We supply own-label floor-care machines to a large appliance manufacturer, which reopens our terms every year.
It wants a household robot vacuum and mop with a UV-C lamp for the floor, and a charging dock, for homes with hard floors and short carpets.

1. We need 50,000 sets a year. We are plastics moulders. Our presses cannot put two materials in one tool, and assembly is by hand.
2. Bought parts should be catalogue types, so that we can change source at the yearly talks.
3. The robot must pass under furniture with 90 mm of clearance, and turn on the spot between chair legs 400 mm apart.
4. Robot and dock together weigh 3.5 kg at most, empty.
5. It crosses door sills 15 mm high, and does not fall down stairs.
6. Suction is 2,200 Pa at the highest level. It holds 600 ml of dust and 100 ml of water.
7. It sweeps to within 25 mm of a square corner.
8. It takes the battery packs that we already buy: lithium-ion, 14.8 V, 2,600 mAh, 70 × 37 × 37 mm. On one charge it runs 2 hours at the lowest suction, then finds its dock and recharges.
9. It notices furniture before it presses on it with 5 N.
10. The lamp goes out before the robot is 25 mm off the floor, and whenever the dust container is out.
11. The dock stands flat against a wall. It takes our 19 V, 1 A adapter, which has an angled 5.5 × 2.1 mm barrel plug.
12. The owner empties dust, fills water and clears hair from the suction mouth without tools.
13. The set must pass IEC 60335-1 and 60335-2-2.

# The design

## What the brief asks in numbers

- **Weight:** I allow 3.0 kg for the robot. With 0.15 kg of dust and 0.1 kg of water it weighs 32 N.
- **Push:** carpet at a tenth of the weight takes 3.2 N. A wet cloth pressed with 3 N at friction 0.5 takes 1.5 N. Together that is 4.7 N.
- **Energy:** 14.8 V × 2.6 Ah = 38.5 Wh, so two hours allow 19 W.

## Fitting everything under 80 mm

| Choice | Alternative, at the brief's limits | Why it loses |
|---|---|---|
| Round body, 350 across | Straight front, corners 200 from the centre | The wheel units are 309 wide, so the front could lie only √(200² − 155²) = 126 ahead of the axle. The caster reaches 149. |
| Wheel counters | Scanning turret on the roof | 10 mm of turret uses up all the clearance. |
| Fan ahead of the bin | Fan inside the bin | It takes about 90 ml of some 630, and leaves 540. |
| Wheels on sprung arms | Fixed wheels | They cannot drop when the robot is lifted, so the lamp's cut-off would need feelers of its own. |

The rear stack is tight: tank to 19.8, deck to 22, bin to 66.5, frame to 76.5 and panel to 79.8.

## One gear set for five drives

All gears are module 0.6. The same 12-tooth pinion and 32/12 cluster serve every drive, but for the roller's motor pinion, which is bored for that motor's plain 2.3 shaft, and the wheels' last cluster, which needs wider teeth. The common pinion would ask for a shaft stepped to 2, a special order. Pressed on with 0.08 of interference, the roller's pinion holds π × 2.3 × 2.8 × 10 × 0.2 × 1.15 = 47 N mm, if creep leaves 10 MPa and friction is 0.2, against 150 / 7.1 = 21 N mm at the peak.

| Drive | Load and speed | Shaft power | Motor rating | Ratio, motor speed needed |
|---|---|---|---|---|
| Wheel, 2 | 0.1 N m, 67 rpm | 0.7 W | 4 W, 5,200 rpm | 69.5; 4,640 rpm |
| Side brush, 2 | 0.03 N m, 160 rpm | 0.5 W | 1.5 W, 4,500 rpm | 26.1; 4,170 rpm |
| Roller | 0.045 N m, 1,200 rpm | 5.7 W | 10 W, 9,000 rpm | 7.1; 8,530 rpm |
| Fan | 0.007 N m, 16,000 rpm | 11.7 W | 18 W | direct |

Two 66 mm tyres at 0.1 N m push with 6 N, against 4.7 N needed. The driver stops at 0.35 N m. The last mesh then carries 0.35 / 0.0132 = 27 N, or about 48 MPa at the tooth root (27 / (3.1 × 0.6 × 0.3), as the teeth overlap by 3.1 mm). That is as far as I take acetal. The 5.4 square that turns the wheel sees 11 MPa in shear.

Half the weight, 16 N, overhangs the wheel's bronze bush and loads it with 32 N. Over 8 × 5 mm that is 0.8 MPa.

## Wheels that reach down

The gear case is itself the trailing arm, and drops the wheel 24 mm. A long, soft spring pulls on a lever that shrinks from 47 to 33 mm. Ordered for 8.3 N with the wheel up and 5 N with it down, it presses the tyre with 9 N and 4 N. On a level floor the arm rests on a stop under the top frame.

A cam on each arm releases a switch after 9 mm of drop. The spring's peg follows close behind the cam and reaches to 0.8 mm below its height, while the lever must fall 1.5 mm to switch. A full peg would therefore light the lamp again further down, so the peg's root is cut back to 2.5 mm below the cam where the lever passes, and a collar makes up for the lost section. Both switches and the bin's switch lie in series with the lamp's supply, so no software stands between a lift and darkness. With only the tail 25 mm up, the axle rises 25 × 122 / 297 = 10 mm, so cams that let go after 19 mm, though enough for a level lift, would leave the lamp on. The price is that the lamp also goes out on sills. With the tank off, a raised nose first lowers the tail by 20 mm, so 25 mm lifts the axle only (25 − 20) / 2 = 2.5 mm, and the caster needs a lift switch in the same series; whether the nose is heavy enough to hold it closed when the bin is full is to be checked. The machine as drawn lacks this switch and the changes still called for below, and must not be released without them.

## Mouth, bin and fan

The roller's bristles reach 1.2 mm below floor level, and two rubber blades wipe the floor. Two wires keep rugs out. Dirt goes straight back into the bin. Air rises through mesh, foam and a pleated filter, then runs forward through a duct to the fan.

The fan is my main doubt. Its 52 mm impeller at 16,000 rpm has a tip speed of 43.6 m/s, so the theoretical ceiling is 1.2 × 43.6² = 2,280 Pa. Real wheels reach half to two thirds of that. The supplier's curve must show 2,200 Pa. At half the ceiling that takes 16,000 × √(2,200 / 1,140) = 22,200 rpm and 11.7 × 1.39³ = 31 W, so the 18 W motor must give way to a stronger one, which may be larger; its room under the duct is to be checked.

## Touching walls, finding corners

The bumper slides 3.5 mm on two springs of 0.33 N/mm, fitted at 0.9 N each. It needs 1.8 N to start and 4.1 N at the end. Light barriers sense it.

Pressed into a corner, the body's centre lies 250 mm from the apex. The side brushes sit 141 mm out and reach 88 mm, which leaves 21 mm.

## Materials and processes

At an assumed 45 s a shot, one cavity makes 50,000 shells in 625 hours. Moulding therefore suits the shells, and the 9 cluster gears per robot that are alike deserve a multi-cavity tool. Main walls are about 2 mm, with 1° of draft, or 0.6° on ribs.

| Pieces | Material | Process and demand |
|---|---|---|
| Chassis | PC-ABS V0 | Moulded; side cores for the arm pivots |
| Top frame, side walls, bumper, rims | ABS | Moulded, welded where fixed together; rims sprayed |
| Top panel, windows, bin | PC | Moulded; windows clear to infrared |
| Gear cases | ABS | Moulded, open on one side |
| Wheel and roller gear covers | PA6 | Moulded; gear stubs run in them |
| Gears (the motor pinions are PA6), caster cup, latches | Acetal | Moulded |
| Tyres | TPE | Moulded apart and stretched on, as we have no two-material tool |
| Roller tube and sleeve | ABS, EPDM | Sawn; moulded; both drilled for tufts |
| Grille, charging pads, dock contacts | Stainless steel, plated steel, phosphor bronze | Stamped |
| Guard wires | Stainless steel | Bent |
| Caster stem | C10C steel | Cold headed |
| Seals, cloth | Foam, fabric | Die-cut |

Motors, fan, lamp, sensors, switches, pleated filter, 623 bearing, clips and screws are bought. Most screws are of two thread-forming sizes, 2.2 and 2.9.

## Leads, assembly and service

One main board has sockets along its edges. Leads that would do harm if swapped get different plug series. Leads to the top and bumper lie in loops, so they are plugged in before those parts close.

The gear units are built first. Brush drives, roller and wheel arms go into the chassis, then fan, duct, board and bin. The top follows on eight screws from below, then bumper, battery and hatch. Mop, guard and side brushes finish the robot.

Two screws open the hatch to battery and lamp. The bin slides out, the tank unlatches, and the roller's guard snaps off.

In the dock the jack faces down into a bay, and its lead leaves sideways through a channel.

## Check against the brief

| Need | Verdict |
|---|---|
| 50,000 a year, single-material tools | Met for each shell's tool, at 625 hours a year; the total press load and the hours of hand assembly are to be worked out; a brush maker moulds the hubs over their tufts |
| Catalogue parts | Missed for some, such as the grooved pivot pins; the fan needs a second source, and the pivots plain dowel pins, whose hold in the chassis is to be worked out |
| 90 mm high, 400 mm gap | Met: 80 mm, and 354 mm over the rub strip; the bristles fold |
| 3.5 kg | Not shown yet: 3.14 kg is what I allow, 3.0 for the robot and 0.14 for the dock; the masses of all parts are to be summed, with the stronger fan motor and the wider gears |
| 15 mm sill | Likely missed: the nose ramp rises to 16.5, but the caster cup meets the edge at about 60°, and a tyre that bore its full 16 N there would need 16 N × 27.7 mm = 0.44 N m to climb, against the driver's 0.35; that limit and the last mesh's width must grow 1.4 times (0.44 / 0.35 = 1.26, and a tenth more for the cloth's drag and my guess at the weight), in a thicker gear case; cup and grip stay to be tested |
| Stairs | To be tested forwards; missed in reverse, as all three floor sensors lie ahead of the axle; two more must go behind the wheels, at the cost of some cloth and of the tank's dry sides, not its water |
| 2,200 Pa | Missed at 16,000 rpm, as above; to be tested with the stronger motor |
| 600 ml dust | Met gross, about 630 ml, but up to the filter's underside the bin holds only some 430 ml. The buyer must say whether gross volume counts; if not, the bin must grow; usable fill to be tested |
| 100 ml water | Only to the brim, with no margin: 7,880 mm² × 12.9 mm = 102 ml, of which plug, bosses and the lid's tongue take nearly 2; the chamber must widen into the tank's dry sides |
| Corner, 25 mm | Met when the bumper touches both walls, 21 mm; to be tested when it follows them at a gap, as 3 mm off each wall uses up the margin |
| Our battery pack, 70 × 37 × 37 mm | Met: its pocket is 72 × 38 mm at the narrow end, and 39 mm high |
| 2 hours, return and recharge | To be tested, with the stronger fan motor; 2.3 h by the sum. At 1,200 rpm the 5.7 W at the roller's shaft draw about 9.5 W at an assumed 60% efficiency, which with 6 W for the fan and 9 W for the rest leaves 38.5 / 24.5 = 1.6 h. So at the lowest suction the controller turns the roller at 600 rpm, for 2.85 / 0.5 = 5.7 W at an assumed 50%, and holds the fan to 2 W: 38.5 / 16.7 = 2.3 h, or 2.1 h with a pack aged to 90%. The slower fan about halves the lowest suction, which may cost pick-up; that, and whether the inlet flap still opens, are to be tested |
| 5 N touch | Met head-on, 4.1 N; off-centre to be tested |
| Lamp out by 25 mm | Met in a level lift, 9 mm; with only the tail raised, 9 × 297 / 122 = 22 mm; and with only the nose raised and the tank on, 2 × 9 = 18 mm. Missed if only the nose is raised with the tank off, 20 + 18 = 38 mm, until the caster's switch is worked out. Bin out: met |
| Dock flat to the wall, our plug | Flat: met, as the lead leaves 21 mm ahead of the back. Plug: to be tested, as its head must fit a bay 14.4 mm wide, with 17 mm under the jack |
| No tools | Met; the guard's pull, about 30 N, to be tested |
| IEC 60335 | To be tested |

design.py (build123d, millimetres) builds the pieces and their assembly, and ends with product, the parts list, where each made piece names the folder of its shop programs. Its other words: bodies: what moves as one, the first standing still; joins: how the copies of a body hold; joints: a tree, each at 0 in the pose drawn; stops: copies that meet at the end of a range; couples: gears, screws, belts and cables; followers: pushed along until they touch; rolls: how it runs on the floor; springs: their two ends; cables: drawn only; order: each copy with the way it comes from, and how far; show: about six seconds of the product at work; along: threaded on before the wire is fixed; bends: pressed aside as the other moves; limbs: a latch, tab or flap that bends as part of its piece; yearly: how many are made in a year; spec: the ratings, loads, sizes and flows of such a product; drives: what moves each axis; tools: tool points with their payload. Part 1 of 4:

FILE: design.py
"""X forward, Y left, Z up."""
from contextlib import contextmanager
from functools import cache
from math import acos, atan2, cos, degrees, dist, pi, radians, sin, sqrt, tan
from typing import NamedTuple

from build123d import *


SIDES = (1, -1)  # left, right
WALL, THIN_WALL = 2, 1.6
DRAFT, RIB_DRAFT = 1, 0.6
CORNER_R, ROOT_R = WALL / 2, THIN_WALL / 2  # inside corners between walls, and at thin walls and ribs
PIN_SLOT = 1.6  # of two locating pins the second lies in a slot, this much longer than wide
GATE_W, GATE_RELIEF = 8, 0.6  # a gate, and the room for what is left of it

# Body
BODY_R, HEIGHT = 175, 80
FLOOR_Z, DECK_Z, SKIRT_Z, RIM_Z = 10, 20, 22, 67
FLOOR_WALL, FLOOR_TOP = 2.6, FLOOR_Z + WALL  # the floor is thinner where the roller housing and the hatch lie
NOSE_R, TAIL_R = 161, 174.4  # chassis behind the bumper, and under the side walls
NOSE_WALL_Z = 33
SEAM_X = -10  # front edge of the fixed shell
FRAME_Z, FRAME_TOP = 73.7, 76.5
SKID = ((150.5, FLOOR_Z), (159, 16.5))  # x, z of the ramp that lifts the nose over a 15 mm step
PANEL_R, PANEL_T, PANEL_Z = 156.5, 2.7, 78  # its underside round the button
BUTTON_X, BUTTON_W, BUTTON_Z, BUTTON_HOLLOW = 104.5, 14.4, 76.9, 1.4
BUTTON_ENDS = ((BUTTON_X - 18, 0), (BUTTON_X + 18, 0))
BUTTON_BOARD_Z, BUTTON_SCREWS = 66.2, ((73, 0), (136, 0))
TACT_H, TACT_GAP, TACT_STROKE, BUTTON_FOAM_T, BUTTON_FOAM_Z = 5, 0.35, 0.25, 2.5, 75.1
BUTTON_TRAVEL = TACT_GAP + TACT_STROKE
WELLS = ((131, 63), (131, -63), (43, 78), (24, -75), (15, 155), (15, -155), (-92, 137), (-92, -137))  # screws of the top frame
WELL_D, WELL_Z = 7.8, 50
VENT_BEARING, VENT_HALF = 113, 58.5
VENT_D, VENT_COLUMNS, VENT_ROWS, VENT_PITCH, VENT_RISE, VENT_Z = (2.7, 1.3), 18, 7, 2.1, 3, 34

# Screws for plastics: size, length, pilot, clearance, boss
SMALL = (2.2, 6.5, 1.7, 2.4, 5.2)
LARGE = (2.9, 9.5, 2.3, 3.2, 6.2)

# Bumper
BUMPER_X, BUMPER_Z, BUMPER_WALL, BUMPER_TRAVEL = -6, 24.3, 2.6, 3.5
STRIP_TOP, STRIP_R, STRIP_X = 33, 177, -1
WINDOW_Z, WINDOW_T = (34.5, 63), 1.5
FRONT_WINDOW, SIDE_WINDOW = (0, -54, 54), (-90, 14.6, 98.4)  # the bearing it is drawn along, and its ends: as bearings, and along X
RIM_KEY = (173.7, 74.5)  # outer face and top of the key that centres the front rim and carries its gate
END_BEVEL, END_LAND = 17, 0.2  # inside the bumper's ends, so that the mould parts across them on a slope
RETAINER_R, RETAINER_T, RETAINER_BEARINGS = 168.5, 1.8, (10, 28, 47, 66, 84)
GUIDE_PIN = (41, 162)
BUMPER_SPRING = (152.1, 55, 28.5)  # seat on the chassis
VANE_Y, BARRIER_X, BARRIER_Z = 41, 147.5, 22  # light barriers of the bumper
SENSOR_BOARD_Z, SENSOR_SCREWS = 36, (-66, -28, 10, 47)
WALL_SENSOR, OBSTACLE_SENSORS = -75, (-41, -20, 20, 41)  # bearings; the two beacon receivers look straight ahead
HOOD_RADII, HOOD_CELL, HOOD_H, HOOD_PEG = (163.4, 172.8), 6, 9.5, (169.5, 1.5)
SPRING_D, SPRING_WIRE, SPRING_L = 5, 0.4, 10  # return springs of bumper and latches

# Wheels
TYRE_D, TYRE_W, HUB_D, TRACK, LUGS = 66, 19, 56, 238, 24
AXLE_Z, ARM_Y = TYRE_D / 2, 130
PIVOT, PIVOT_D, PIVOT_Y = (42, 22), 3, (124.9, 154.2)  # x, z; the pin, and where its clip and its head bear
PIVOT_HEAD, PIVOT_GROOVE, PIVOT_L = (4.5, 1), (2.3, PIVOT_Y[1] - PIVOT_Y[0] + 0.15, 0.65), 32  # for a DIN 6799 clip
ARM_SWING = 32  # 24 of drop
STOP_PEG, STOP_PEG_D, HORN_V = (2, 15), 5, 33.5  # on the arm, from the axle
DROP_CAM = (49.5, 107, 122)  # radius and bearings about the pivot; it lets the drop switch go after 9 of the 24
SPRING_PEG, SPRING_PEG_D, SPRING_W = (33, 35), 3.5, 8.3  # the spring's lever falls only from 47 to 33 as the wheel drops
WHEEL_SPRING_D, WHEEL_SPRING_WIRE, WHEEL_SPRING_L, SPRING_SLOPE = 7, 0.6, 94, 6.5  # from hook to hook, round peg and post
CURB_Z = PIVOT[1] - STOP_PEG_D / 2 + (STOP_PEG[0] - PIVOT[0]) * sin(radians(ARM_SWING)) + (AXLE_Z + STOP_PEG[1] - PIVOT[1]) * cos(radians(ARM_SWING))
SPRING_WAY = Vector(-cos(radians(SPRING_SLOPE)), 0, -sin(radians(SPRING_SLOPE)))
SPRING_FRONT = Vector(SPRING_PEG[0], 0, AXLE_Z + SPRING_PEG[1]) - SPRING_WAY * (SPRING_PEG_D + WHEEL_SPRING_WIRE) / 2
SPRING_REAR, SPRING_NECK_D = SPRING_FRONT + SPRING_WAY * WHEEL_SPRING_L, 4.4
SPRING_POST = (SPRING_REAR.X + (SPRING_NECK_D + WHEEL_SPRING_WIRE) / 2, ARM_Y + SPRING_W)
SPRING_NECK_Z, SPRING_POST_Z = SPRING_REAR.Z - 0.4, SPRING_REAR.Z + 1.1  # the hook lies round a neck, under the screw's head

# Gears
MODULE, SHIFT, BACKLASH, PRESSURE_ANGLE = 0.6, 0.3, 0.12, 20
PINION, WHEEL, OUTPUT = 12, 32, 44  # teeth
FACE, PINION_FACE, LEVEL, FIRST_LEVEL = 2.8, 3.4, 3.1, 2
GEAR_PIN, JOURNAL, SQUARE, PLINTH = 2, 7.9, 5.4, 0.9
GRIP = 0.08  # interference on pins, shafts and bushes
BUSH = (8, 11, 5)  # bore, outside, length

# Caster
CASTER_X, CASTER_TRAIL, CASTER_CUP_D, CASTER_D, CASTER_W = 128, 6.5, 43, 24, 20
CASTER_AXLE_D, CASTER_AXLE_L = 3, 28
CASTER_NECK, CASTER_NECK_Y = 2.9, 11.4  # between the lips that keep the axle, and where these end
CASTER_ROOF, CASTER_BOSS_Z, STEM_D, STEM_Z = 31.2, 42, 4, 26.2

# Side brushes
BRUSH, BRUSH_HUB_D, BRUSH_REACH, BRUSH_ARM = (98, 102), 27, 88, 29
BRUSH_Z, DOME_Z, DOME_R = 3.8, 9.8, 29
BRUSH_PHASE = 11  # bearing of the right brush's foremost arm
BRUSH_CASE_Z, BRUSH_EARS = 21, ((-36, 17), (14, -16))

# Roller
ROLLER_X, ROLLER_Z, ROLLER_HALF, ROLLER_TWIST = -34, 19, 74, -75
TUFT_R, BLADE_R, HOOD_R = 20.2, 19, 21  # the bristles sweep 1.2 deep into the floor, and the blades wipe it
ROLLER_TURN = 90
BRISTLE_ROWS, BLADES = (305, 125), (35, 215)  # where the tips of their Vs stand
TUBE_D, TUBE_BORE, SLEEVE_D = 15, 6, 17.6
TUFT_PITCH, TUFT_HOLE_D, TUFT_HOLE_R = 3.4, 2.2, 4.4  # the holes end this far from the axis
TUFT_GRIP = 0.1  # a bunch is this much thicker than its hole
CAP_T, SOCKET_DEPTH = 5.6, 5
CHAMBER = (-65, -8.5, -82, 81.5)  # x0, x1, y0, y1 of the opening in the floor
SHELF_Z, PLENUM_X, PLENUM_TOP = 18.5, -60.6, 46
INLET = (40, 31, 42)  # half width, bottom, top of the bin's inlet
HOUSING_SCREWS, HOUSING_CAP_Z = ((-2.5, 68), (-2.5, -38), (-50, 88)), 20
ROLLER_CASE_Y, ROLLER_CASE_EARS = -89, ((-13, 10.5), (16.5, 4))
BLOCK, BLOCK_Y = 14, (82.5, 89.5)  # bearing block
GUARD, GUARD_Z, MOUTH = (-68, -6, -88, 95), 8, (-54.2, -14, -81, 81)
WIRE_Y, WIRE_D, WIRE_BEND_R = 27.5, 1.2, 2
WIRE_PATH = ((-57.2, 11.6), (-48, 11.6), (-44.2, 7.8), (-9.2, 7.8))  # x, z: over the lip, and 1.8 under the sleeve
LIP_SCREWS = tuple((-61.5, y) for y in (-69, -23, 23, 69))
HOOK_Y, HOOK_W = 52, 10

# Underside
HATCH, HATCH_NOSE, HATCH_SCREWS = (28, 106, -71.5, 71.5), (114, 33), ((108, 26), (108, -26))
LAMP_X, LAMP_PLATE, LAMP_Z, LAMP_D, LAMP_L, GRILLE_T = 47, (32, 138), 18, 5, 120, 1
GRILLE_Y, GRILLE_COLUMNS, GRILLE_ROWS, GRILLE_PITCH, GRILLE_BAR, GRILLE_END = -42, 13, 3, (8.2, 7.8), 1.6, -44
REFLECTOR_SCREWS = ((69, 48), (69, -48))
HATCH_TAB_Y, HATCH_TAB_W, HATCH_TAB_L, HATCH_TAB_T = 52, 10, 3.2, 1.5  # they hook over the floor at the rear
BAY_ROOF = 30  # over lamp and inverter
BATTERY, BATTERY_X, BATTERY_ROOF, BATTERY_SOCKET = (37, 70, 37), 83, 51, (41, 23)  # the socket's y and z
PAD, PAD_SIZE, PAD_Z, PAD_T, PAD_FOLD = (129, 42.5), (16, 21), 11, 0.4, 4
CLIFFS, CLIFF_SIZE, CLIFF_Z = ((0, 155), (63.5, 154.5), (-63.5, 154.5)), (5.6, 22), 21  # bearing, radius
SPEAKER, SPEAKER_D = (-72, -143), 20
MAIN_SWITCH, MAIN_SWITCH_Z, ROCKER_CUTOUT = (-72, 137), 25.5, (13, 19.2)  # sunk in the deck over the tank; cut-out of a 21 x 15 rocker

# Fan, duct and main board
FAN, FAN_Z, FAN_H, FAN_INLET = (18, 12), 36, 23, 28
FAN_SCREWS, FAN_BOSS_Z = ((46, -19), (43, 49), (0, -25)), FAN_Z - 1.7
DUCT_HALF, DUCT_NOSE_R, DUCT_TOP, DUCT_SCREWS = 29, 27, 71, ((-46, 35), (-46, -35))
OUTLET = (24, 53, 61)  # half width, bottom, top of the bin's outlet
BOARD_Z, BOARD_T, BOARD_SCREWS = 56, 1.6, ((66, 56), (66, -56), (140, 13), (140, -13))

# Bin
BIN_X, BIN_HALF, BIN_CORNER, BIN_WALL = -63, 126.2, ((-63, 95), (-93, 126.2)), 2.7
BIN_Z, BIN_SEAM, BIN_TOP, BIN_LAP = 22.1, 47, 66.5, 1.45
BIN_EAR_X, BIN_EAR_W, BIN_EAR_TOP, BIN_BEAD_Z = -106, 14, 62, 58.3  # catches between bin and cover
FILTER_WELL, FILTER, FILTER_H = (-141, -66, -68.3, 68.3), (-139, -85, -57, 57), 11.5
WELL_BOTTOM, LEDGE_Z, FILTER_Z, FILTER_SEAL_T = 45.2, 46.8, 48.8, 3
LID_HINGE, LID_STRIKE = (64.5, 63.5), (-64.5, 56.5)  # y, z of the two pins
LID_T, LID_SWING, KNUCKLE, LID_CATCH_X, LID_CATCH_W, LID_CATCH_BEND = 1.8, 96, 12, -103.5, 12, 7
LATCH_X, LATCH_HALF, LATCH_SPRING_Y, LATCH_TRAVEL = (-171, -162), 13, 17, 3
KEEPER_X = -167.7

# Mop
TANK_R, TANK_X, TANK_WING, TANK_Z, TANK_TOP, TANK_LID = 174, -69.5, (-45.5, 117.5), 3.2, 18.1, 1.7  # drawn level; it hangs on its latches until the cloth lies on the floor
TANK_LATCH, TANK_LATCH_W, TANK_LATCH_Z, TANK_LATCH_TRAVEL = 109.5, 17, (6.5, 16.5), 2
TANK_PINS = ((-120, 95), (-120, -95))
PLUG_X, PLUG_D, PLUG_TAB, OUTLETS, WICK_D = -158, 13, 21, ((-89, 55), (-89, -55)), 5  # the wicks are 6, squeezed into their holes
HOOK_TAPE_T, CLOTH_T = 1, 2

# Dock
DOCK_X, DOCK_HALF, DOCK_H, DOCK_WALL, DOCK_WINDOW_T = (178.5, 232), 78, 76, 2.4, 1.2
DOCK_WINDOW = (209, 30, 65)  # rear edge, bottom, top
RAMP = ((100, 2), (204, 13))  # x, z at its foot and its head
DOCK_BASE_Z, DOCK_SCREWS = (1, 2.6), ((220, 62), (220, -62))
DOCK_RIM_Z = 0.7  # the shell stands clear of the floor, on the feet
LEAD_WAY = (208.2, 5.4, 10.5)  # x, width and height of the notches that the supply's lead leaves by
PLUG_BAY, DOCK_JACK_Z = (14.4, 52), 19  # under the base, for an angled plug
DOCK_BOARD_Z, DOCK_BOARD_SCREWS = 38, ((194, 16), (194, -16))
BEACON_X, BEACON_PITCH, MASK_X, MASK_H = 198, 7, (183, 202), 5
DOCK_LIGHT = (219, -42)
CONTACT_W, CONTACT_T, CONTACT_R, CONTACT_Z, CONTACT_SCREW_X = 9, 0.4, 1, 4.4, 172
INSERT = (3, 2, 3)  # outside, thread, length; heat-set above each contact
DOCK_FEET = ((140, 60), (140, -60), (220, 44), (220, -44))


# ---------------------------------------------------------------- sketches and features
def polar(radius, angle, centre=(0, 0)):
    return centre[0] + radius * cos(radians(angle)), centre[1] + radius * sin(radians(angle))


def both(*points):
    """The points and their twins on the other side of the centre line."""
    return [(x, side * y) for x, y in points for side in SIDES]


def rect(x0, x1, y0, y1, corner=0):
    with BuildSketch() as sketch:
        with Locations(((x0 + x1) / 2, (y0 + y1) / 2)):
            size = abs(x1 - x0), abs(y1 - y0)
            RectangleRounded(*size, corner) if corner else Rectangle(*size)
    return sketch.face()


def disc(diameter, at=(0, 0)):
    with BuildSketch() as sketch:
        with Locations(at):
            Circle(diameter / 2)
    return sketch.face()


def discs(diameter, points):
    return [disc(diameter, at) for at in points]


def slot(a, b, width):
    with BuildSketch() as sketch:
        SlotCenterPoint((Vector(a) + Vector(b)) / 2, b, width)
    return sketch.face()


def outline(*points):
    """A closed sketch through corners (u, v); a corner (u, v, r) is rounded to r."""
    with BuildSketch() as sketch:
        area = sum(a[0] * b[1] - a[1] * b[0] for a, b in zip(points, points[1:] + points[:1]))
        Polygon(*[p[:2] for p in (points if area > 0 else points[::-1])], align=None)
        for u, v, *radius in points:
            if radius:
                fillet(sketch.vertices().sort_by_distance((u, v, 0))[0], radius[0])
    return sketch.face()


def region(*faces, less=(), within=None):
    """Sketches joined, less others, and trimmed to one more."""
    with BuildSketch() as sketch:
        add(faces)
        if less:
            add(less, mode=Mode.SUBTRACT)
        if within:
            add(within, mode=Mode.INTERSECT)
    return sketch.faces()


def arc_band(r0, r1, a0, a1):
    with BuildSketch() as sketch:
        with BuildLine():
            for radius in (r0, r1):
                CenterArc((0, 0), radius, a0, a1 - a0)
            for angle in (a0, a1):
                Line(polar(r0, angle), polar(r1, angle))
        make_face()
    return sketch.face()


def prism(sketch, z0, z1, draft=DRAFT, on=Plane.XY):
    """The sketch extruded from z0 to z1 above a plane; it narrows by the draft on its way."""
    solids = []
    for face in sketch if isinstance(sketch, list) else [sketch]:
        solid = Solid.extrude(Pos(0, 0, z0) * face, (0, 0, z1 - z0))
        if draft:
            flanks = [f for f in solid.faces() if abs(f.normal_at().Z) < 0.5]
            solid = solid.draft(flanks, Plane((0, 0, z0), z_dir=(0, 0, z1 - z0)), draft)
        solids.append(on * solid)
    return solids


def lathe(profile, at=(0, 0), start=0, end=360):
    """A profile in (radius, z) revolved about an upright axis."""
    return Pos(*at) * Rot(0, 0, start) * Solid.revolve(Plane.XZ * profile, end - start, Axis.Z)


gathering = []


@contextmanager
def together(mode):
    """The pads, or the pockets, inside go into the part in one operation."""
    gathering.append([])
    yield
    add(gathering.pop(), mode=mode)


def feature(solids, mode):
    if gathering:
        gathering[-1] += solids
    else:
        add(solids, mode=mode)


def pad(sketch, z0, z1, draft=DRAFT, on=Plane.XY):
    feature(prism(sketch, z0, z1, draft, on), Mode.ADD)


def pocket(sketch, z0, z1, draft=DRAFT, on=Plane.XY):
    feature(prism(sketch, z0, z1, draft, on), Mode.SUBTRACT)


def inside_corners(shape, z0, z1=None):
    """The edges at a height, or between two, where faces meet in a sharp inside corner."""
    normals = {}
    for face in shape.faces():
        for edge in face.edges():
            if all(z0 - 0.01 < (edge @ t).Z < (z0 if z1 is None else z1) + 0.01 for t in (0, 0.5, 1)):
                normals.setdefault(edge, []).append(face.normal_at(edge @ 0.5))
    return ShapeList(edge for edge, pair in normals.items() if pair[0].cross(pair[-1]).dot(edge % 0.5) < -0.6)


def basin(sketch, z0, z1, radius, draft=DRAFT):
    """A pocket whose floor, at z1, runs into its walls with this radius."""
    feature([solid.fillet(radius, solid.edges().group_by(Axis.Z)[-1 if z1 > z0 else 0]) for solid in prism(sketch, z0, z1, draft)], Mode.SUBTRACT)


def trim(solids):
    add(solids, mode=Mode.INTERSECT)


def remove(solids):
    add(solids, mode=Mode.SUBTRACT)


def facing(angle, at=(0, 0, 0)):
    """An upright sketch plane that looks outward at this bearing: u runs anticlockwise, v up."""
    return Plane(at, x_dir=polar(1, angle + 90), z_dir=polar(1, angle))


def grown(sketch, by):
    if not by:
        return sketch
    with BuildSketch() as bigger:
        add(sketch)
        offset(amount=by, kind=Kind.INTERSECTION)
    return bigger.face()


def mirrored(*half):
    """The outline whose left half runs through these corners."""
    return outline(*half, *[(p[0], -p[1], *p[2:]) for p in half[::-1] if p[1]])


def belt(circles):
    """The outline of a belt drawn round circles (centre, radius)."""
    ring = [max(circles, key=lambda c: Vector(c[0]).dot(Vector(polar(1, a))) + c[1]) for a in range(360)]
    ring = [circle for circle, before in zip(ring, ring[-1:] + ring) if circle != before]
    spans = list(zip(ring, ring[1:] + ring[:1]))
    normals = [degrees(atan2(b[1] - a[1], b[0] - a[0]) - acos((ra - rb) / dist(a, b))) for (a, ra), (b, rb) in spans]
    with BuildSketch() as sketch:
        with BuildLine():
            for k, ((a, ra), (b, rb)) in enumerate(spans):
                CenterArc(a, ra, normals[k - 1], (normals[k] - normals[k - 1]) % 360)
                Line(polar(ra, normals[k], a), polar(rb, normals[k], b))
        make_face()
    return sketch.face()


def square(side, corner=0.5):
    return rect(-side / 2, side / 2, -side / 2, side / 2, corner)


def turned(sketch, angle, at=(0, 0)):
    return Pos(*at) * Rot(0, 0, angle) * sketch


def across(profile, y0, y1):
    """A profile in (x, z) extruded from y0 to y1."""
    return prism(profile, -y1, -y0, 0, Plane.XZ)[0]


def bosses(points, screw, root, tip):
    pad(discs(screw[4] + 2 * abs(tip - root) * tan(radians(RIB_DRAFT)), points), root, tip, RIB_DRAFT)


def pilots(points, screw, mouth, bottom):
    pocket(discs(screw[2], points), mouth, bottom, 0.55)


def clearances(points, screw, z0, z1):
    pocket(discs(screw[3], points), z0, z1, 0 if abs(z1 - z0) <= 3 else RIB_DRAFT)


def locating_holes(pins, diameter):
    """A round hole for the first pin, and for the second a slot that points at it."""
    first, second = (Vector(at) for at in pins)
    half = (second - first).normalized() * PIN_SLOT / 2
    return [disc(diameter, first), slot(second - half, second + half, diameter)]


def lead_ins(points, diameter, mouth, depth):
    """Chamfers at 45 degrees on holes, from their mouth to this depth along Z."""
    cone = outline((0, mouth), (diameter / 2 + abs(depth), mouth), (diameter / 2 - abs(depth), mouth + 2 * depth), (0, mouth + 2 * depth))
    feature([lathe(cone, at) for at in points], Mode.SUBTRACT)


def mirror_image(shape):
    with BuildPart() as part:
        add(shape)
        mirror(about=Plane.YZ, mode=Mode.REPLACE)
    return part.part


def flat(sketch, thickness):
    with BuildPart() as part:
        pad(sketch, 0, thickness, 0)
    return part.part


def tube(outside, bore, length):
    return flat(region(disc(outside), less=[disc(bore)]), length)


# ---------------------------------------------------------------- chassis
def chassis_plan():
    return region(*region(disc(2 * TAIL_R), within=mirrored((SEAM_X + 4, NOSE_R - 1), (SEAM_X, BODY_R), (-200, BODY_R))), disc(2 * NOSE_R))[0]


def tank_plan(inset=0):
    """The tank's front edge with its wings; the rim is trimmed by a revolve."""
    x, y = TANK_WING
    return grown(mirrored((TANK_X, y), (x, y), (x, 141), (-39, 143), (-31, 172), (-31, 190), (-190, 190)), -inset)


def hatch_plan(by=0):
    x0, x1, _, y = HATCH
    nose_x, nose_y = HATCH_NOSE
    return grown(mirrored((x0, y, 3), (x1, y, 3), (x1, nose_y), (nose_x, nose_y, 3)), by)


def wheel_opening(side):
    inner, arm, outer = TRACK / 2 - TYRE_W / 2 - 1.5, ARM_Y - 0.6, ARM_Y + 19.4
    corners = (-36, inner), (35.5, inner), (35.5, arm), (48, arm), (48, outer), (-22.5, outer), (-22.5, ARM_Y), (-36, ARM_Y)
    return outline(*[(x, side * y) for x, y in corners])


def pad_frames(by=0):
    (x, y), (w, h) = PAD, PAD_SIZE
    return [rect(x - w / 2 - by, x + w / 2 + by, s * y - h / 2 - by, s * y + h / 2 + by, 1.5) for s in SIDES]


def cliff_slots(by=0):
    w, h = CLIFF_SIZE[0] / 2 + by, CLIFF_SIZE[1] / 2 + by
    return [turned(rect(-w, w, -h, h, w - 0.8), bearing, polar(radius, bearing)) for bearing, radius in CLIFFS]


def belly(t):
    """All above the underside, t inside its skin: flat in the middle, rising to the rim, with the brush domes."""
    with BuildPart() as part:
        add(lathe(outline((0, FLOOR_Z + t), (143, FLOOR_Z + t), (170, DECK_Z + t), (190, DECK_Z + t), (190, 90), (0, 90)), start=180, end=540))
        trim(lathe(outline((0, 0), (260, 0), (260, 90), (0, 90))) - lathe(outline((187, FLOOR_Z + t), (187, -1), (270, -1), (270, 26.5 + t)), (-70, 0), -80, 80))
        pocket(discs(2 * (DOME_R + t), both(BRUSH)), 0, DOME_Z + 4.6 + t, 3)
        dome = outline((0, DOME_Z + t), (20 - t / 3, DOME_Z + t, 9 - t), (DOME_R - 1 - t / 2, DOME_Z + 4.6 + t), (DOME_R - 2 - t / 2, 30), (0, 30))
        add([lathe(dome, at) for at in both(BRUSH)])
        pad(pad_frames(3.4 - t), 25, PAD_Z + t)
        (x0, z0), (x1, z1) = SKID
        skid = across(outline((100, z0 + t), (x0 - t / 3, z0 + t), (x1 - t / 3, z1 + t), (x1, 30), (100, 30)), -30, 30)
        add(prism(grown(mirrored((112, 24.5), (CASTER_X, 24.5), (x1, 15)), -t), 25, 0)[0] & skid)
    return part.part


def roller_opening():
    x0, x1, y0, y1 = CHAMBER
    half = BLOCK / 2 + 0.2
    return region(rect(x0, x1, y0, y1, 1), rect(ROLLER_X - half, ROLLER_X + half, 0, BLOCK_Y[1] + 0.2),
                  rect(ROLLER_X - 11.5, ROLLER_X + 11.5, ROLLER_CASE_Y - 15.5, 0),
                  *[rect(x0 - 0.7, x1 + 0.7, s * HOOK_Y - HOOK_W / 2 - 0.5, s * HOOK_Y + HOOK_W / 2 + 0.5) for s in SIDES])


def brush_ears():
    return both(*[(BRUSH[0] + u, BRUSH[1] + v) for u, v in BRUSH_EARS])


def pivot_cores():
    """The pins slide through; their heads lie sunk in the wall."""
    core = lambda d, y0, s: prism(disc(d, PIVOT), s * y0, s * 200, 0, Plane.XZ)[0]
    return [core(PIVOT_D + 0.05, PIVOT_Y[0] - 0.5, s) + core(PIVOT_HEAD[0] + 0.3, PIVOT_Y[1], s) for s in SIDES]


def rocker_plan(by=0):
    (x, y), (w, h) = MAIN_SWITCH, ROCKER_CUTOUT
    return rect(x - w / 2 - by, x + w / 2 + by, y - h / 2 - by, y + h / 2 + by)


def hatch_tabs(x0, x1, play=0):
    half = HATCH_TAB_W / 2 + play
    return [rect(HATCH[0] + x0, HATCH[0] + x1, s * HATCH_TAB_Y - half, s * HATCH_TAB_Y + half) for s in SIDES]


def hatch_tab_windows():
    return prism(hatch_tabs(-0.8, 2.2, 0.3), FLOOR_Z - 1, FLOOR_TOP + HATCH_TAB_T + 1, RIB_DRAFT)


def tank_latch_slots():
    return [turned(rect(164.8, 169.2, -5.3, 5.3), s * TANK_LATCH) for s in SIDES]


def battery_plan():
    return rect(BATTERY_X - BATTERY[0] / 2 - 1, BATTERY_X + BATTERY[0] / 2 + 1, -BATTERY[1] / 2 - 1.5, BATTERY[1] / 2 + 1.5, 3)


def bay_plan(nose=0):
    return rect(HATCH[0] + 1.5, HATCH[1] - 2.6 + nose, HATCH[2] + 1.5, HATCH[3] - 1.5, 2.5)


def bay_walls(root):
    """The outside of the lamp's bay, with the battery's pocket on its roof."""
    with BuildPart() as part:
        pad(grown(bay_plan(ROOT_R), WALL), root, BAY_ROOF + WALL)
        pad(grown(battery_plan(), WALL + 0.2), BAY_ROOF, BATTERY_ROOF + WALL)
        fillet(part.edges().group_by(Axis.Z)[-1], CORNER_R + WALL)
        fillet(inside_corners(part.part, BAY_ROOF + WALL), ROOT_R)
    return part.part


def floor_ribs():
    with BuildSketch() as grid:
        add([rect(x, x + 1.8, -107, 107) for x in (9.5, 14.8)] + [rect(5, 28, y, y + 1.8) for y in (-90, -45, -8, 30, 60, 88)])
        fillet(vertices().filter_by_position(Axis.X, 6, 27).filter_by_position(Axis.Y, -100, 100), CORNER_R)
    return grid.face()


@cache
def make_chassis():
    caster, root = (CASTER_X, 0), FLOOR_Z - 1
    housing_seat = region(rect(CHAMBER[0] - 3, CHAMBER[1] + 2, CHAMBER[2] - 2.2, BLOCK_Y[1] + 2.4), *discs(LARGE[4] + 4 + 2 * GATE_RELIEF, HOUSING_SCREWS))
    seat_x, seat_y, seat_z = BUMPER_SPRING
    with BuildPart() as part:
        # tub, with the deck that the bin slides on
        pad(chassis_plan(), SKIRT_Z, 0)
        room = belly(FLOOR_WALL) & prism(grown(chassis_plan(), -WALL), SKIRT_Z, 0)[0]
        room += prism(housing_seat, FLOOR_TOP, FLOOR_TOP + 1, 0) + prism(pad_frames(1.2), PAD_Z + WALL, DECK_Z, -DRAFT)
        remove(room - prism(tank_plan(-0.8 - WALL), 0, DECK_Z + WALL)[0])
        fillet(inside_corners(part.part, 18, 21).filter_by_position(Axis.X, 150, NOSE_R), CORNER_R)
        add(bay_walls(root))
        # wall behind the bumper, notched for the vanes; lips behind the side walls
        notches = [rect(100, 200, s * VANE_Y - 2, s * VANE_Y + 2) for s in SIDES]
        with together(Mode.ADD):
            pad(region(arc_band(NOSE_R - WALL, NOSE_R, -93, 93), less=notches), SKIRT_Z, NOSE_WALL_Z, RIB_DRAFT)
            pad([arc_band(170.7, 172.4, s * VENT_BEARING - 17, s * VENT_BEARING + 17) for s in SIDES], SKIRT_Z, SKIRT_Z + 3, 0)
            # hatch seat, caster well, brush recesses, wheel curbs, sensor sleeves, screw wells
            pad(hatch_plan(WALL), root, FLOOR_TOP + WALL)
            pad(disc(CASTER_CUP_D + 2 + 2 * WALL, caster), root, CASTER_ROOF + WALL)
            pad(disc(9, caster), CASTER_ROOF, CASTER_BOSS_Z)
            pad(discs(BRUSH_HUB_D + 2 + 2 * WALL, both(BRUSH)), root, 15)
            pad([grown(wheel_opening(s), WALL + 0.1) for s in SIDES], root, CURB_Z, RIB_DRAFT)
            pad([region(grown(wheel_opening(s), WALL + 0.1), within=rect(-50, 8, 0, s * (ARM_Y - 2)))[0] for s in SIDES], root, WELL_Z, RIB_DRAFT)
            pad(cliff_slots(1.6) + [turned(rect(radius, NOSE_R - 1, -10, 10), bearing) for bearing, radius in CLIFFS[1:]], root, CLIFF_Z + 6, RIB_DRAFT)
            pad(discs(WELL_D + 3.2, WELLS), root, WELL_Z + WALL, RIB_DRAFT)
            # pivot lugs, spring posts and bosses
            pad([rect(PIVOT[0] - 4.5, PIVOT[0] + 4.5, s * y0, s * y1) for s in SIDES for y0, y1 in ((PIVOT_Y[0] - 0.1, ARM_Y - 0.8), (ARM_Y + 19.6, PIVOT_Y[1] + 0.5))], root, PIVOT[1] + 5, RIB_DRAFT)
            bosses(both(SPRING_POST), LARGE, DECK_Z, SPRING_NECK_Z)
            pad(discs(SPRING_NECK_D, both(SPRING_POST)), SPRING_NECK_Z, SPRING_POST_Z, 0)
            pad([rect(SPRING_POST[0], SPRING_POST[0] + 6, s * SPRING_POST[1] - 0.9, s * SPRING_POST[1] + 0.9) for s in SIDES], DECK_Z, 44, RIB_DRAFT)
            bosses(brush_ears(), LARGE, root, BRUSH_CASE_Z)
            bosses(HOUSING_SCREWS, LARGE, root, HOUSING_CAP_Z)
            bosses(HATCH_SCREWS, LARGE, FLOOR_TOP, 23)
            bosses(BOARD_SCREWS, LARGE, BAY_ROOF, BOARD_Z)
            bosses(FAN_SCREWS, LARGE, root, FAN_BOSS_Z)
            pad([rect(BARRIER_X - 4.6, BARRIER_X + 4.6, s * VANE_Y - 7.6, s * VANE_Y + 7.6) for s in SIDES], root, BARRIER_Z + 1.8)
            pad(region(disc(SPEAKER_D + 3, SPEAKER), less=[disc(SPEAKER_D, SPEAKER)]), SKIRT_Z, SKIRT_Z + 3, 0)
            pad(rocker_plan(3.4), SKIRT_Z, MAIN_SWITCH_Z + THIN_WALL)
            pad(floor_ribs(), root, 21, RIB_DRAFT)
        trim(belly(0) & (prism(chassis_plan(), SKIRT_Z, 0)[0] + prism(chassis_plan(), SKIRT_Z, 80, 0)[0]))
        fillet(inside_corners(part.part, FLOOR_Z + FLOOR_WALL).filter_by_position(Axis.X, -BODY_R, HATCH[1]), ROOT_R)
        # spring seats and guide ledges of the bumper
        with together(Mode.ADD):
            pad([outline((seat_x - 1.2, s * (seat_y - 3.2)), (seat_x, s * (seat_y - 3.2)), (seat_x, s * (seat_y + 3.2)), (seat_x - 3.4, s * (seat_y + 3.2))) for s in SIDES], BUMPER_Z + 0.3, NOSE_WALL_Z, RIB_DRAFT)
            pad([rect(seat_x - 1, seat_x + 6, s * seat_y - 1.5, s * seat_y + 1.5, 0.5) for s in SIDES], seat_z - 1.5, seat_z + 1.5, 0)  # pegs that grip the springs
            pad([arc_band(NOSE_R - 1, 170.3, s * 75.5 - 5.5, s * 75.5 + 5.5) for s in SIDES], BUMPER_Z + 0.3, BUMPER_Z + 2.5, 0)
        with together(Mode.SUBTRACT):
            pocket([slot((GUIDE_PIN[0] - BUMPER_TRAVEL + 0.1, s * GUIDE_PIN[1]), (GUIDE_PIN[0] - 0.1, s * GUIDE_PIN[1]), 3.2) for s in SIDES], BUMPER_Z + 0.3, BUMPER_Z + 2.5, 0)
            # hollows from below
            basin(tank_plan(-0.8), 0, DECK_Z, CORNER_R)
            pocket(region(hatch_plan(0.2), less=[disc(CASTER_CUP_D + 4.6, caster)]), root, FLOOR_TOP, 0)
            basin(bay_plan(), root, BAY_ROOF, CORNER_R)
            basin(battery_plan(), BAY_ROOF - CORNER_R, BATTERY_ROOF, CORNER_R)
            basin(disc(CASTER_CUP_D + 2, caster), root, CASTER_ROOF, CORNER_R)
            pocket(discs(BRUSH_HUB_D + 2, both(BRUSH)), DOME_Z - 1, 13)
            basin(discs(WELL_D, WELLS), root, WELL_Z, 0.5, RIB_DRAFT)
            pocket(discs(3.6, both(SPRING_POST)), DECK_Z, SPRING_POST_Z - 12, RIB_DRAFT)
            pocket(rocker_plan(1.7), DECK_Z, MAIN_SWITCH_Z)
            pocket(rect(-2, 25, -40, 40, 4), root, FLOOR_Z + 0.3, 0)  # rating label
        bosses(FAN_SCREWS[:2], LARGE, BAY_ROOF, BAY_ROOF - 3.5)
        # openings
        with together(Mode.SUBTRACT):
            pocket([wheel_opening(s) for s in SIDES], CURB_Z, root, -RIB_DRAFT)
            pocket([region(wheel_opening(s), within=rect(-50, 10, 0, s * (ARM_Y - 1)))[0] for s in SIDES], CURB_Z, WELL_Z + 1, -RIB_DRAFT)
            pocket(hatch_tabs(-HATCH_TAB_L - 0.5, -0.55, 1.3), FLOOR_TOP, FLOOR_TOP + WALL, 0)
            pocket(roller_opening(), root, FLOOR_Z + FLOOR_WALL, 0)
            pocket(cliff_slots(-0.5), CLIFF_Z, root, -RIB_DRAFT)
            pocket(cliff_slots(), CLIFF_Z, CLIFF_Z + 6, -RIB_DRAFT)
            pocket([rect(BARRIER_X - 3.3, BARRIER_X + 3.3, s * VANE_Y - 6.3, s * VANE_Y + 6.3) for s in SIDES], BARRIER_Z, BARRIER_Z + 1.8, 0)
            pocket([rect(BARRIER_X - 2.4, BARRIER_X + 2.4, s * VANE_Y - 5, s * VANE_Y + 5) for s in SIDES], BARRIER_Z, 19.3, 0)
            pocket([rect(PAD[0] - 3.3, PAD[0] + 3.3, y + s * (PAD_SIZE[1] / 2 - PAD_T - 0.3), y + s * (PAD_SIZE[1] / 2 + 0.8)) for _, y in both(PAD) for s in SIDES], PAD_Z, PAD_Z + WALL, 0)
            pocket(discs(JOURNAL + 1, both(BRUSH)), 13, 15, 0)
            pocket(disc(STEM_D + 0.15, caster), CASTER_BOSS_Z, CASTER_ROOF, -0.55)
            pocket(tank_latch_slots() + locating_holes(TANK_PINS, 5.3) + [disc(2, polar(r, a, SPEAKER)) for r, a in [(0, 0), *((5.5, a) for a in range(0, 360, 60))]], DECK_Z, SKIRT_Z, 0)
            pocket(rocker_plan(), MAIN_SWITCH_Z, MAIN_SWITCH_Z + THIN_WALL, 0)
            pocket([slot((82, s * 48), (94, s * 48), 8) for s in SIDES], BAY_ROOF, BAY_ROOF + WALL, 0)  # battery and lamp leads
            clearances(WELLS, LARGE, WELL_Z, WELL_Z + WALL)
            pilots(brush_ears(), LARGE, BRUSH_CASE_Z, 12.9)
            pilots(HOUSING_SCREWS, LARGE, HOUSING_CAP_Z, 11.6)
            pilots(HATCH_SCREWS, LARGE, FLOOR_TOP, 21.5)
            pilots(BOARD_SCREWS, LARGE, BOARD_Z, 34)
            pilots(FAN_SCREWS[2:], LARGE, FAN_BOSS_Z, 13)
            pilots(both(SPRING_POST), LARGE, SPRING_POST_Z, SPRING_POST_Z - 10.5)
            pilots(FAN_SCREWS[:2], LARGE, FAN_BOSS_Z, BAY_ROOF - 3.5)
        remove(pivot_cores() + hatch_tab_windows())
    return part.part


# ---------------------------------------------------------------- top and sides
SWITCH = (12.8, 5.8, 6.5)  # body of the micro switches
DROP_SWITCH, BIN_SWITCH = (14, 146), (-78, 80)
SWITCH_LEAD_Z = FRAME_Z - 1.1


def bay_wall(side):
    (x0, y0), (x1, y1) = BIN_CORNER
    end = 74 if side > 0 else INLET[0] + 6  # the bin switch's lead passes on the left
    inner = [(x0 + 1.2, end), (x0 + 1.2, y0 + 0.3), (x1 + 0.3, y1 + 0.4), (-114, y1 + 0.4)]
    outer = [(-111.5, y1 + 2.8), (x1 + 1.3, y1 + 2.8), (x0 + 3.6, y0 + 1.3), (x0 + 3.6, end)]
    return outline(*[(x, side * y) for x, y in inner + outer])


def well_wall(side):
    """It closes the wheel well up to the top, against the fan's exhaust and against grit from the tyre."""
    x, y = -38.1, TRACK / 2 - TYRE_W / 2 - 3.6
    return outline(*[(u, side * v) for u, v in ((8, y), (x, y), (x, ARM_Y - 2), (x + 1.8, ARM_Y - 2), (x + 1.8, y + 1.8), (8, y + 1.8))])


def switch_seats(by=0):
    length, width = (v / 2 + by for v in SWITCH[:2])
    return [rect(x - length, x + length, y - width, y + width) for x, y in (*both(DROP_SWITCH), BIN_SWITCH)]


@cache
def make_top_frame():
    skirt = outline((150, FRAME_Z), (150, FRAME_TOP), (169.5, FRAME_TOP), (173.1, RIM_Z + 2), (173.2, RIM_Z), (171.2, RIM_Z), (171.1, RIM_Z + 1.8), (168.4, FRAME_Z))
    with BuildPart() as part:
        add(lathe(skirt, start=80, end=280))
        trim(prism(rect(-200, SEAM_X, -200, 200), RIM_Z, HEIGHT)[0])
        pad(disc(2 * 163.5), FRAME_Z, FRAME_TOP, 0)
        pad([arc_band(171.2, 172.9, s * VENT_BEARING - 18, s * VENT_BEARING + 18) for s in SIDES], RIM_Z, RIM_Z - 3, 0)  # laps of the side walls
        for end in (RIM_Z + 5, SKIRT_Z + 3.5):  # tongues behind the gap that the bumper moves in
            pad([arc_band(169.6, 171.5, s * 93 - 2.5, s * 93 + 2.5) for s in SIDES], RIM_Z, end, RIB_DRAFT)
        pad(arc_band(158.5, 160.3, -92, 92), FRAME_Z, 63, RIB_DRAFT)
        pad([bay_wall(s) for s in SIDES], FRAME_Z, SKIRT_Z + 0.2, 0.55)
        pad(rect(BIN_X + 1.2, BIN_X + 3.6, INLET[0] + 6, 68), FRAME_Z, SKIRT_Z + 0.2, 0.55)
        pad([well_wall(s) for s in SIDES], FRAME_Z, WELL_Z + 0.2, 0.55)
        fillet([edge for edge in inside_corners(part.part, FRAME_Z) if Vector((edge @ 0.5).X, (edge @ 0.5).Y).length < 157], ROOT_R)
        buffers = [turned(rect(159.5, BODY_R - BUMPER_WALL - BUMPER_TRAVEL * cos(radians(bearing)) - 0.1, -0.9, 0.9), bearing) for bearing in (-30, 0, 30)]
        pad(buffers, FRAME_Z, FRAME_Z - 1, 0)  # they take a hard knock on the bumper's top
        pad(buffers, FRAME_Z - 1, RIM_Z + 0.5, RIB_DRAFT)
        pad(rect(KEEPER_X - 1.8, KEEPER_X, -14, 14), FRAME_TOP - 1, RIM_Z, RIB_DRAFT)  # keeper of the bin's latch
        pad([rect(-160 + abs(y) / 2.6, -62, y - 0.7, y + 0.7) for y in (-100, -35, 35, 100)], FRAME_Z, BIN_TOP + 0.3, RIB_DRAFT)  # ceiling of the bin
        pad([rect(-3.5, -1, s * 142.5, s * 149) for s in SIDES], FRAME_Z, AXLE_Z + HORN_V, RIB_DRAFT)  # bump stops of the wheel arms
        pad([rect(52, 53.4, -148, 148), *[rect(53, 152, y - 0.7, y + 0.7) for y in (-45, 45)]], FRAME_Z, FRAME_Z - 3, 0)
        lead_ways = [rect(x - 2.2, x + 2.2, y, y * 0.9) for x, y in (*both(DROP_SWITCH), BIN_SWITCH)]
        pad(region(*switch_seats(1.4), less=switch_seats(0.1) + lead_ways), FRAME_Z, FRAME_Z - 3, 0)
        bosses(WELLS, LARGE, FRAME_Z, WELL_Z + WALL)
        bosses(BUTTON_SCREWS, SMALL, FRAME_Z, BUTTON_BOARD_Z + BOARD_T)
        pilots(WELLS, LARGE, WELL_Z + WALL, FRAME_Z - 1)
        pilots(BUTTON_SCREWS, SMALL, BUTTON_BOARD_Z + BOARD_T, FRAME_Z)
        pocket(slot(*BUTTON_ENDS, BUTTON_W + 4), BUTTON_FOAM_Z, FRAME_TOP, 0)
        pad(rect(BUTTON_X - 3, BUTTON_X + 3, -5.4, 5.4), BUTTON_FOAM_Z, FRAME_TOP, 0)  # stops the button's middle, and leaves each end 1 to rock
        pocket(slot(*BUTTON_ENDS, 8), FRAME_Z, FRAME_TOP, 0)
        pocket(locating_holes(PANEL_PINS, 4.2), FRAME_Z, FRAME_TOP, 0)
    return part.part


PANEL_PINS = ((-20, 95), (-20, -70))


def make_top_panel():
    top = HEIGHT - 0.2
    under = top - PANEL_T
    with BuildPart() as part:
        add(lathe(outline((0, top), (PANEL_R - 5, top, 6), (PANEL_R, 78.2), (PANEL_R, FRAME_TOP), (PANEL_R - 4, FRAME_TOP), (PANEL_R - 5.5, under), (0, under)), start=180, end=540))
        for radius in (30, 70, 140):  # lands for the tape
            pad(region(disc(2 * radius + 1.4), less=[disc(2 * radius - 1.4)]), under, FRAME_TOP, 0)
        pad(discs(4, PANEL_PINS), under, FRAME_Z + 0.9, 0)
        pocket(slot(*BUTTON_ENDS, BUTTON_W + 4.4), under, PANEL_Z, 0)
        pocket(slot(*BUTTON_ENDS, BUTTON_W + 2.8), PANEL_Z, HEIGHT, 0)
    return part.part


def make_button_bezel():
    return flat(region(slot(*BUTTON_ENDS, BUTTON_W + 2.6), less=[slot(*BUTTON_ENDS, BUTTON_W + 0.4)]), HEIGHT - PANEL_Z)

def make_button():
    """Rocks onto either of two switches; its flange lies under the bezel."""
    with BuildPart() as part:
        pad(slot(*BUTTON_ENDS, BUTTON_W), 0, 2.9, 0)
        pad(slot(*BUTTON_ENDS, BUTTON_W + 3.4), 0, PANEL_Z - BUTTON_Z, 0)
        pocket(slot(*BUTTON_ENDS, BUTTON_W - 3), 0, BUTTON_HOLLOW, 0)
        pad([rect(BUTTON_X - 0.6, BUTTON_X + 0.6, s * 3.8, s * 6) for s in SIDES], BUTTON_HOLLOW, FRAME_TOP + BUTTON_TRAVEL - BUTTON_Z, 0)
        pad(discs(3, BUTTON_ENDS), 1.5, BUTTON_BOARD_Z + BOARD_T + TACT_H + TACT_GAP - BUTTON_Z)
        pocket(discs(9, BUTTON_ENDS), 2.7, 2.9, 0)  # finger dishes
    return part.part


def make_button_foam():
    """Holds the button up, clear of its switches, and keeps spills off the boards."""
    return flat(region(slot(*BUTTON_ENDS, BUTTON_W + 3.4), less=[slot(*BUTTON_ENDS, BUTTON_W - 3)]), BUTTON_FOAM_T)


def rim(x0, x1, lip_z):
    section = outline((BODY_R, RIM_Z), (174.4, HEIGHT, 8), (164.5, HEIGHT, 2), (161, 77.9), (161, lip_z), (162.8, lip_z), (164.6, 77.7), (172.9, 77.7, 6.4), (173.5, RIM_Z))
    with BuildPart() as part:
        add(lathe(section, start=-100 if x1 > 0 else 80, end=100 if x1 > 0 else 280))
        trim(prism(rect(x0, x1, -200, 200), RIM_Z, HEIGHT + 1)[0])
    return part.part


def make_rear_rim():
    return rim(-200, SEAM_X, FRAME_TOP)


def make_front_rim():
    with BuildPart() as part:
        add(rim(BUMPER_X, 200, FRAME_TOP + 0.2))
        pad(rect(BODY_R - BUMPER_WALL, RIM_KEY[0], -GATE_W / 2, GATE_W / 2), RIM_KEY[1], RIM_Z, RIB_DRAFT)
    return part.part


def side_radius(z):
    return BODY_R - (RIM_Z - z) * tan(radians(RIB_DRAFT))


def skin(outer, inner, z0=SKIRT_Z, z1=RIM_Z, start=0, end=360):
    """The layer of the body's side between two depths; the side narrows downward."""
    return lathe(outline(*[(side_radius(z) - depth, z) for depth, z in ((outer, z0), (outer, z1), (inner, z1), (inner, z0))]), start=start, end=end)


def radial(bearing):
    """Turns what lies at this bearing so that outward is +Z."""
    return facing(bearing).location.inverse()


@cache
def make_side_wall():
    vents = [(BODY_R * sin(radians(VENT_PITCH * (k - (VENT_COLUMNS - 2 + row % 2) / 2))), VENT_Z + row * VENT_RISE)
             for row in range(VENT_ROWS) for k in range(VENT_COLUMNS - 1 + row % 2)]
    with BuildPart() as part:
        add(radial(0) * skin(0, WALL, start=-25, end=25))
        trim(prism(rect(-VENT_HALF, VENT_HALF, 0, HEIGHT), 150, 180, 0)[0])
        dimple, hole = (d / 2 for d in VENT_D)
        vent = lathe(outline((0, -4), (hole, -4), (hole, -1.1), (dimple, -0.1), (dimple, 2), (0, 2)))
        remove([Pos(u, v, sqrt(side_radius(v) ** 2 - u ** 2) - abs(u) / 130) * vent for u, v in vents])
    return part.part


# ---------------------------------------------------------------- bumper
def retainer_screws():
    return both(*[polar(RETAINER_R, bearing) for bearing in RETAINER_BEARINGS])


def window_shape(window, inset=0):
    """The window's outline drawn outward: the side one along its bearing, the wide front one as a fan, whose ends meet the skin squarely."""
    bearing, first, last = window
    low, high, corner = WINDOW_Z[0] + inset, WINDOW_Z[1] - inset, 3.5 - inset
    if window is SIDE_WINDOW:
        return prism(rect(first + inset, last - inset, low, high, corner), 90, 200, 0, facing(bearing))[0]
    narrower = degrees(inset / BODY_R)
    fan = prism(arc_band(150, 200, first + narrower, last - narrower), low, high, 0)[0]
    return fan.fillet(corner, fan.edges().filter_by(GeomType.LINE) - fan.edges().filter_by(Axis.Z))


def window_core(window):
    """Rebate and opening of a bumper window."""
    bearing = window[0]
    layer = lambda depth: skin(-100, depth, start=bearing - 70, end=bearing + 70)
    rebate = window_shape(window)
    if window is FRONT_WINDOW:  # notched at the window's gate, just above the rub strip
        rebate += prism(rect(150, 200, -GATE_W / 2 - 0.5, GATE_W / 2 + 0.5), WINDOW_Z[0] - GATE_RELIEF, WINDOW_Z[1] - 1, 0)
    return (rebate & layer(WINDOW_T)) + (window_shape(window, 1.5) & layer(BUMPER_WALL + 0.3))


def end_ridge(side):
    """Foot and top of the line that runs across the bumper's end face, from its inside to its outside."""
    ends = [(BUMPER_X + (RIM_Z + 2 - z) * tan(radians(RIB_DRAFT)), side_radius(z) - depth, z) for z, depth in ((BUMPER_Z, BUMPER_WALL - END_LAND), (RIM_Z, END_LAND))]
    return [Vector(x, side * sqrt(radius ** 2 - x ** 2), z) for x, radius, z in ends]


def end_bevel(side):
    foot, top = end_ridge(side)
    ridge, inward = top - foot, Vector(polar(1, side * (END_BEVEL - 90)))
    section = Face(Wire.make_polygon([foot, foot + inward * 5, foot + inward * 5 - Vector(3, 0), foot - Vector(3, 0)]))
    return Solid.extrude(Pos(-0.1 * ridge) * section, 1.2 * ridge)


@cache
def make_bumper():
    seat_x, seat_y = BUMPER_SPRING[0] + SPRING_L, BUMPER_SPRING[1]
    with BuildPart() as part:
        add(skin(0, BUMPER_WALL, BUMPER_Z, RIM_Z, -100, 100))
        add(skin(1.7, BUMPER_WALL, RIM_Z, RIM_Z + 2, -100, 100))  # tongue for the rim
        remove(skin(-1, 1, BUMPER_Z, STRIP_TOP, -100, 100) & prism(rect(STRIP_X, 200, -200, 200), 0, STRIP_TOP)[0])
        trim(prism(rect(BUMPER_X, 200, -200, 200), RIM_Z + 2, 0, RIB_DRAFT)[0])
        remove([end_bevel(s) for s in SIDES])
        pocket(rect(RETAINER_R, RIM_KEY[0] + 0.3, -GATE_W / 2 - 0.2, GATE_W / 2 + 0.2), RIM_Z - GATE_RELIEF, RIM_Z + 2, 0)  # takes the rim's key
        pad([turned(rect(RETAINER_R, 172.5, -0.8, 0.8), s * bearing) for s in SIDES for bearing in RETAINER_BEARINGS], BUMPER_Z, STRIP_TOP, RIB_DRAFT)
        bosses(retainer_screws(), SMALL, BUMPER_Z, SENSOR_BOARD_Z)
        seat = ((-1.5, -4.4), (3, -4.4), (0.3, 4.4), (-1.5, 4.4), (-1.5, 3.1), (0, 2.7), (0, -2.7), (-1.5, -3.1))  # the spring's end slides in between two cheeks
        pad([outline(*[(seat_x + u, s * (seat_y + v)) for u, v in seat]) for s in SIDES], BUMPER_Z, STRIP_TOP, RIB_DRAFT)
        pad([rect(BARRIER_X + 1.4, 167.6, s * VANE_Y - 0.8, s * VANE_Y + 0.8) for s in SIDES], BUMPER_Z + 1.2, 31, RIB_DRAFT)  # vanes
        pilots(retainer_screws(), SMALL, BUMPER_Z, BUMPER_Z + 5.3)
        pilots(retainer_screws(), SMALL, SENSOR_BOARD_Z, SENSOR_BOARD_Z - 5.5)
        remove([window_core(FRONT_WINDOW), window_core(SIDE_WINDOW)])
    return part.part


def window(place):
    bearing = place[0]
    with BuildPart() as part:
        add(radial(bearing) * skin(0, WINDOW_T, start=bearing - 70, end=bearing + 70))
        trim(radial(bearing) * window_shape(place, 0.1))
    return part.part


def make_front_window():
    return window(FRONT_WINDOW)


def make_side_window():
    return window(SIDE_WINDOW)


def make_rub_strip():
    with BuildPart() as part:
        add(lathe(outline((170, BUMPER_Z), (STRIP_R, BUMPER_Z), (STRIP_R - 0.2, STRIP_TOP - 0.1, 1.5), (170, STRIP_TOP - 0.1)), start=-95, end=95))
        remove(skin(1, 10, start=-100, end=100))
        trim(prism(rect(STRIP_X + 0.7, 200, -200, 200), BUMPER_Z, STRIP_TOP)[0])
    return part.part


def make_bumper_retainer():
    under = BUMPER_Z - RETAINER_T
    with BuildPart() as part:
        pad(arc_band(165.4, 174.4, -91.5, 91.5), under, BUMPER_Z, 0)
        pad([arc_band(163.3, 166, s * 76 - 15, s * 76 + 15) for s in SIDES], under, BUMPER_Z, 0)
        pad(region(arc_band(NOSE_R, 166, -32, 32), less=[disc(2 * NOSE_R, (BUMPER_TRAVEL, 0))]), under, BUMPER_Z, 0)  # meets the nose at the end of the stroke
        pad(arc_band(172.6, 174.4, -91.5, 91.5), under, under - 1.4, 0)
        gusset = outline((167.5, under), (173, under), (173, under - 1.3))
        add([Rot(0, 0, s * bearing) * across(gusset, -0.5, 0.5) for s in SIDES for bearing in (0, 6.5, 14, 21, 35, 42, 53, 60, 71, 77, 89) if bearing or s > 0])
        pad(discs(3, both(GUIDE_PIN)), BUMPER_Z, BUMPER_Z + 2.9, 0)
        clearances(retainer_screws(), SMALL, under, BUMPER_Z)
    return part.part


HOODS = (WALL_SENSOR, 0, *OBSTACLE_SENSORS)
HOOD_PEGS = both((HOOD_PEG[0], HOOD_CELL + THIN_WALL))


def make_sensor_hood():
    """Two black cells."""
    (back, front), half = HOOD_RADII, HOOD_CELL + 1.5 * THIN_WALL
    with BuildPart() as part:
        pad(rect(back, front, -half - 0.1, half + 0.1), 0, HOOD_H + 1.2, RIB_DRAFT)
        basin([rect(back + 1.3, front + 3, s * THIN_WALL / 2, s * (half - THIN_WALL), CORNER_R) for s in SIDES], 0, HOOD_H, ROOT_R, RIB_DRAFT)
        pad(discs(HOOD_PEG[1], HOOD_PEGS), 0, -BOARD_T, 0)
    return part.part


def make_return_spring():
    return tube(SPRING_D, SPRING_D - 2 * SPRING_WIRE, SPRING_L)


# ---------------------------------------------------------------- gears and gear cases
class Motor(NamedTuple):
    can: float
    length: float
    shaft: float
    reach: float  # of the shaft, past the front face
    screw: float
    spacing: float
    boss: tuple = (6.4, 1.5)  # diameter and height; it centres the motor in its case


class Train(NamedTuple):
    """A spur train from the output shaft back to the motor, in the plane of the motor's face."""
    bearings: tuple  # from each axis to the next
    meshes: tuple  # teeth on the slow and on the fast side
    spans: tuple  # where each loose gear lies along its pin
    depth: float  # to the cover
    screws: tuple
    motor: Motor

    @property
    def axes(self):
        points = [(0, 0)]
        for bearing, teeth in zip(self.bearings, self.meshes):
            points.append(polar(MODULE * (sum(teeth) / 2 - (0 if PINION in teeth else 2 * SHIFT)), bearing, points[-1]))
        return points

    @property
    def motor_screws(self):
        return [polar(self.motor.spacing / 2, self.bearings[-1] + s * 90, self.axes[-1]) for s in SIDES]

    def circles(self, inset=0):
        radii = [MODULE * self.meshes[0][0] / 2 + 2.7, *[12.3] * len(self.spans), 13.4]
        return [(at, radius - inset) for at, radius in zip(self.axes, radii)]

    def phases(self, start=0):
        """How each gear is turned, so that its teeth lie in the gaps of the one before."""
        turns = [start]
        for bearing, (slow, fast) in zip(self.bearings, self.meshes):
            turns.append(bearing + 180 - (turns[-1] - bearing) * slow / fast + 180 / fast)
        return turns


def level(k):
    return FIRST_LEVEL + k * LEVEL


def cluster_span(k):
    return level(k), level(k) + FACE + PINION_FACE


WHEEL_MOTOR = Motor(24.4, 30.8, 2, 6, 3, 17)  # size 370
BRUSH_MOTOR = Motor(32, 19.5, 2, 6, 2.5, 17)  # size 500
ROLLER_MOTOR = Motor(27.7, 38, 2.3, 9.4, 2.5, 16, (10, 2.6))  # size 385; its plain shaft takes a pinion of its own
WHEEL_TRAIN = Train((-12, 14, 42, 70), ((OUTPUT, PINION), *[(WHEEL, PINION)] * 3), tuple(cluster_span(k) for k in (2, 1, 0)), 15,
                    ((22, 17), (9, -16.6), (-14.5, 10.5), (50.5, 0)), WHEEL_MOTOR)
BRUSH_TRAIN = Train((150, 208, 283), ((OUTPUT, PINION), *[(WHEEL, PINION)] * 2), tuple(cluster_span(k) for k in (1, 0)), 12,
                    ((-4.7, -20), (-24, 18.5)), BRUSH_MOTOR)
ROLLER_TRAIN = Train((85, 55, 22), ((WHEEL, PINION), (WHEEL, WHEEL), (WHEEL, PINION)), (cluster_span(0), (level(0) + PINION_FACE, cluster_span(0)[1])), 11,
                     ((-6.5, 27), (25, 15.5), (29, 47)), ROLLER_MOTOR)
ARM_PIVOT = (PIVOT[0], PIVOT[1] - AXLE_Z)
WHEEL_SHAFT_END = -9  # the square's end, from the arm's inner face
BRUSH_TOP = BRUSH_CASE_Z + WALL + BRUSH_TRAIN.depth
BRUSH_SOCKET_Z = 8
ROLLER_SHAFT_END = -13.2  # 4.6 of the square lies in the drive cap
